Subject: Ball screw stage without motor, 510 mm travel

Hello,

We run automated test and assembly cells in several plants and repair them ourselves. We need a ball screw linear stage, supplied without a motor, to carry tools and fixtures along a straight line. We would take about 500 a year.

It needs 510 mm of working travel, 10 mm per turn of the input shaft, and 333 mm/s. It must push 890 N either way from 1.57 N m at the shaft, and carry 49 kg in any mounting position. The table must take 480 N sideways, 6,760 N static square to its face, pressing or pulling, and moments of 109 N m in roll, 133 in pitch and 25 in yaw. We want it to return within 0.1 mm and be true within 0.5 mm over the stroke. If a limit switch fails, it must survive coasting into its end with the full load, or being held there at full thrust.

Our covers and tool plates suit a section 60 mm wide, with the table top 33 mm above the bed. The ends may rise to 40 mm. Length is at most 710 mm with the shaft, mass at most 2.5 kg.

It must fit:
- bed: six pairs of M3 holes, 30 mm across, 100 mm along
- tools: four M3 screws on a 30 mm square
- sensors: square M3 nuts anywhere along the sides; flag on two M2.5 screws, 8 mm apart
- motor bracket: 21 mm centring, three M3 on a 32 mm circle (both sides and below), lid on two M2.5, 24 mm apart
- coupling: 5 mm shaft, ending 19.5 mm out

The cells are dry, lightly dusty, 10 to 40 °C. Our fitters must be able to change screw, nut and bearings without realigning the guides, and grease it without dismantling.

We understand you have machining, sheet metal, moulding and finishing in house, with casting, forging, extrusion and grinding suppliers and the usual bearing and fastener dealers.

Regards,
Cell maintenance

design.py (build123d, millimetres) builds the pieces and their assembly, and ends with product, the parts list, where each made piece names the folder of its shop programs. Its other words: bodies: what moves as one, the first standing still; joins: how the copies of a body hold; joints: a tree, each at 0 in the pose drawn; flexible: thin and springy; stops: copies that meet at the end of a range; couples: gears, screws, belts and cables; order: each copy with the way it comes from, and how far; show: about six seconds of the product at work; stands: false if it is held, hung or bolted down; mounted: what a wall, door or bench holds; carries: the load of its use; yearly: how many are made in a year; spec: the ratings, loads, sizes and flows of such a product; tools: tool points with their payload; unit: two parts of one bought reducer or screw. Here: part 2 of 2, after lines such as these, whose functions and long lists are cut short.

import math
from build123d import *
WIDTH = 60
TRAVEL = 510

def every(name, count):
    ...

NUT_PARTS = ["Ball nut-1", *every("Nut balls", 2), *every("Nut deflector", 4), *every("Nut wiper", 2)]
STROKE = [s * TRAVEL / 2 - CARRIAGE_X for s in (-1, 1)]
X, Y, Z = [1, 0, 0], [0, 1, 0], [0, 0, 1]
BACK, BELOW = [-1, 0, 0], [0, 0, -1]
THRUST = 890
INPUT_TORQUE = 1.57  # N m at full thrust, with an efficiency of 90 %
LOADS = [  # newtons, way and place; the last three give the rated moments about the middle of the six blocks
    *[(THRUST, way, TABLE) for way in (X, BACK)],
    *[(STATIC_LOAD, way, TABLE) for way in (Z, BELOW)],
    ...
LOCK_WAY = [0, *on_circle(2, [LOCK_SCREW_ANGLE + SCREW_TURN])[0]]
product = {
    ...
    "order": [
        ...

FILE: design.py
        {"group": "slide", "steps": [
            {"put": ["Carriage-1"]},
            {"put": ["Dust ring-1"], "from": X, "travel": 10},
            {"put": ["Ball screw-1", *NUT_PARTS], "from": BACK, "travel": 370},  # the nut's nose is screwed home with 5 N m
            {"put": ["Nut set screw-1"], "from": BELOW, "travel": 10},
        ]},
        {"put": ["@slide"], "from": Z, "travel": 30},
        {"put": every("Block screw", 24), "from": Z, "travel": 15},  # tightened when the screw lies in both bearings, with the carriage at the drive end, where the screw centres it
        {"group": "drive end", "steps": [
            {"put": ["Drive plate-1"]},
            {"put": ["Bearing sleeve-1"], "from": BACK, "travel": 20},
            *[{"put": [f"Fixed {part}-{n}" for part in ("outer ring", "ball set", "inner ring", "seal")], "from": BACK, "travel": 20} for n in (2, 1)],
            {"put": ["Bearing shim-1"], "from": BACK, "travel": 10},  # chosen so that the loose retainer stands 0.08 to 0.1 off the plate; grease holds it
            {"put": ["Bearing retainer-1"], "from": BACK, "travel": 15},
            {"put": every("Retainer screw", 2), "from": BACK, "travel": 15},
            *[{"put": [f"Bumper-{n}", f"Bumper washer-{n}"], "from": BACK, "travel": 10} for n in (1, 2)],
            {"put": every("Drive bumper screw", 2), "from": BACK, "travel": 20},  # all four crosswise to 0.2 N m: they pinch the outer rings with 1.5 kN
        ]},
        {"put": ["@drive end"], "from": X, "travel": 45},  # it slides onto journal and dowels while the screw hangs by its middle
        {"put": every("Drive plate screw", 4), "from": X, "travel": 20},
        {"put": ["Collar-1"], "from": X, "travel": 25},
        {"put": ["Lock nut-1"], "from": X, "travel": 25},  # 2 N m, with the input shaft held in a clamp coupling: it clamps collar and inner rings with 1.7 kN
        {"put": ["Set piece-1"], "from": LOCK_WAY, "travel": 10},  # with the screw turned so that the hole looks up
        {"put": ["Lock screw-1"], "from": LOCK_WAY, "travel": 10},
        {"group": "idle end", "steps": [
            {"put": ["Idle plate-1"]},
            {"put": ["Bearing cover-1"], "from": X, "travel": 10},
            *[{"put": [f"Bumper-{n}", f"Bumper washer-{n}"], "from": X, "travel": 10} for n in (3, 4)],
            {"put": every("Idle bumper screw", 2), "from": X, "travel": 20},
        ]},
        {"put": ["@idle end"], "from": BACK, "travel": 25},
        {"put": every("Idle plate screw", 4), "from": BACK, "travel": 15},  # tightened last, to 1 N m, with the carriage at this end, where the screw centres the plate
        # The floating bearing is pressed on by its inner ring, with the carriage at this end and a stop behind the input shaft.
        {"put": ["Floating outer ring-1", "Floating ball set-1", *every("Floating seal", 2), "Floating inner ring-1"], "from": BACK, "travel": 15},
        {"put": ["Circlip-1"], "from": BACK, "travel": 10},
    ],
    "show": [
        {"move": {"travel": STROKE[1]}, "seconds": 1.2},
        {"move": {"travel": STROKE[0]}, "seconds": 2.4},
        {"move": {"travel": -120}, "seconds": 0.8},
        {"move": {"travel": 120}, "seconds": 1.2},
        {"move": {"travel": 0}, "seconds": 0.7},
    ],
    "mounted": ["Base-1"],  # bolted down through its floor
    "stands": False,
    "spec": {
        "grams": 2370,
        "size": [None, WIDTH, None],
        "loads": [
            *[{"on": "Carriage-1", "newtons": newtons, "way": way, "at": at} for newtons, way, at in LOADS],
            {"joint": "input shaft", "newton_metres": INPUT_TORQUE},
        ],
        # "rated" is what the host's motor must give
        "work": [{"drive": "input shaft", "by": "motor", "out": "travel", "travel": TRAVEL, "newtons": THRUST, "rated": 1000 * INPUT_TORQUE}],
    },
}
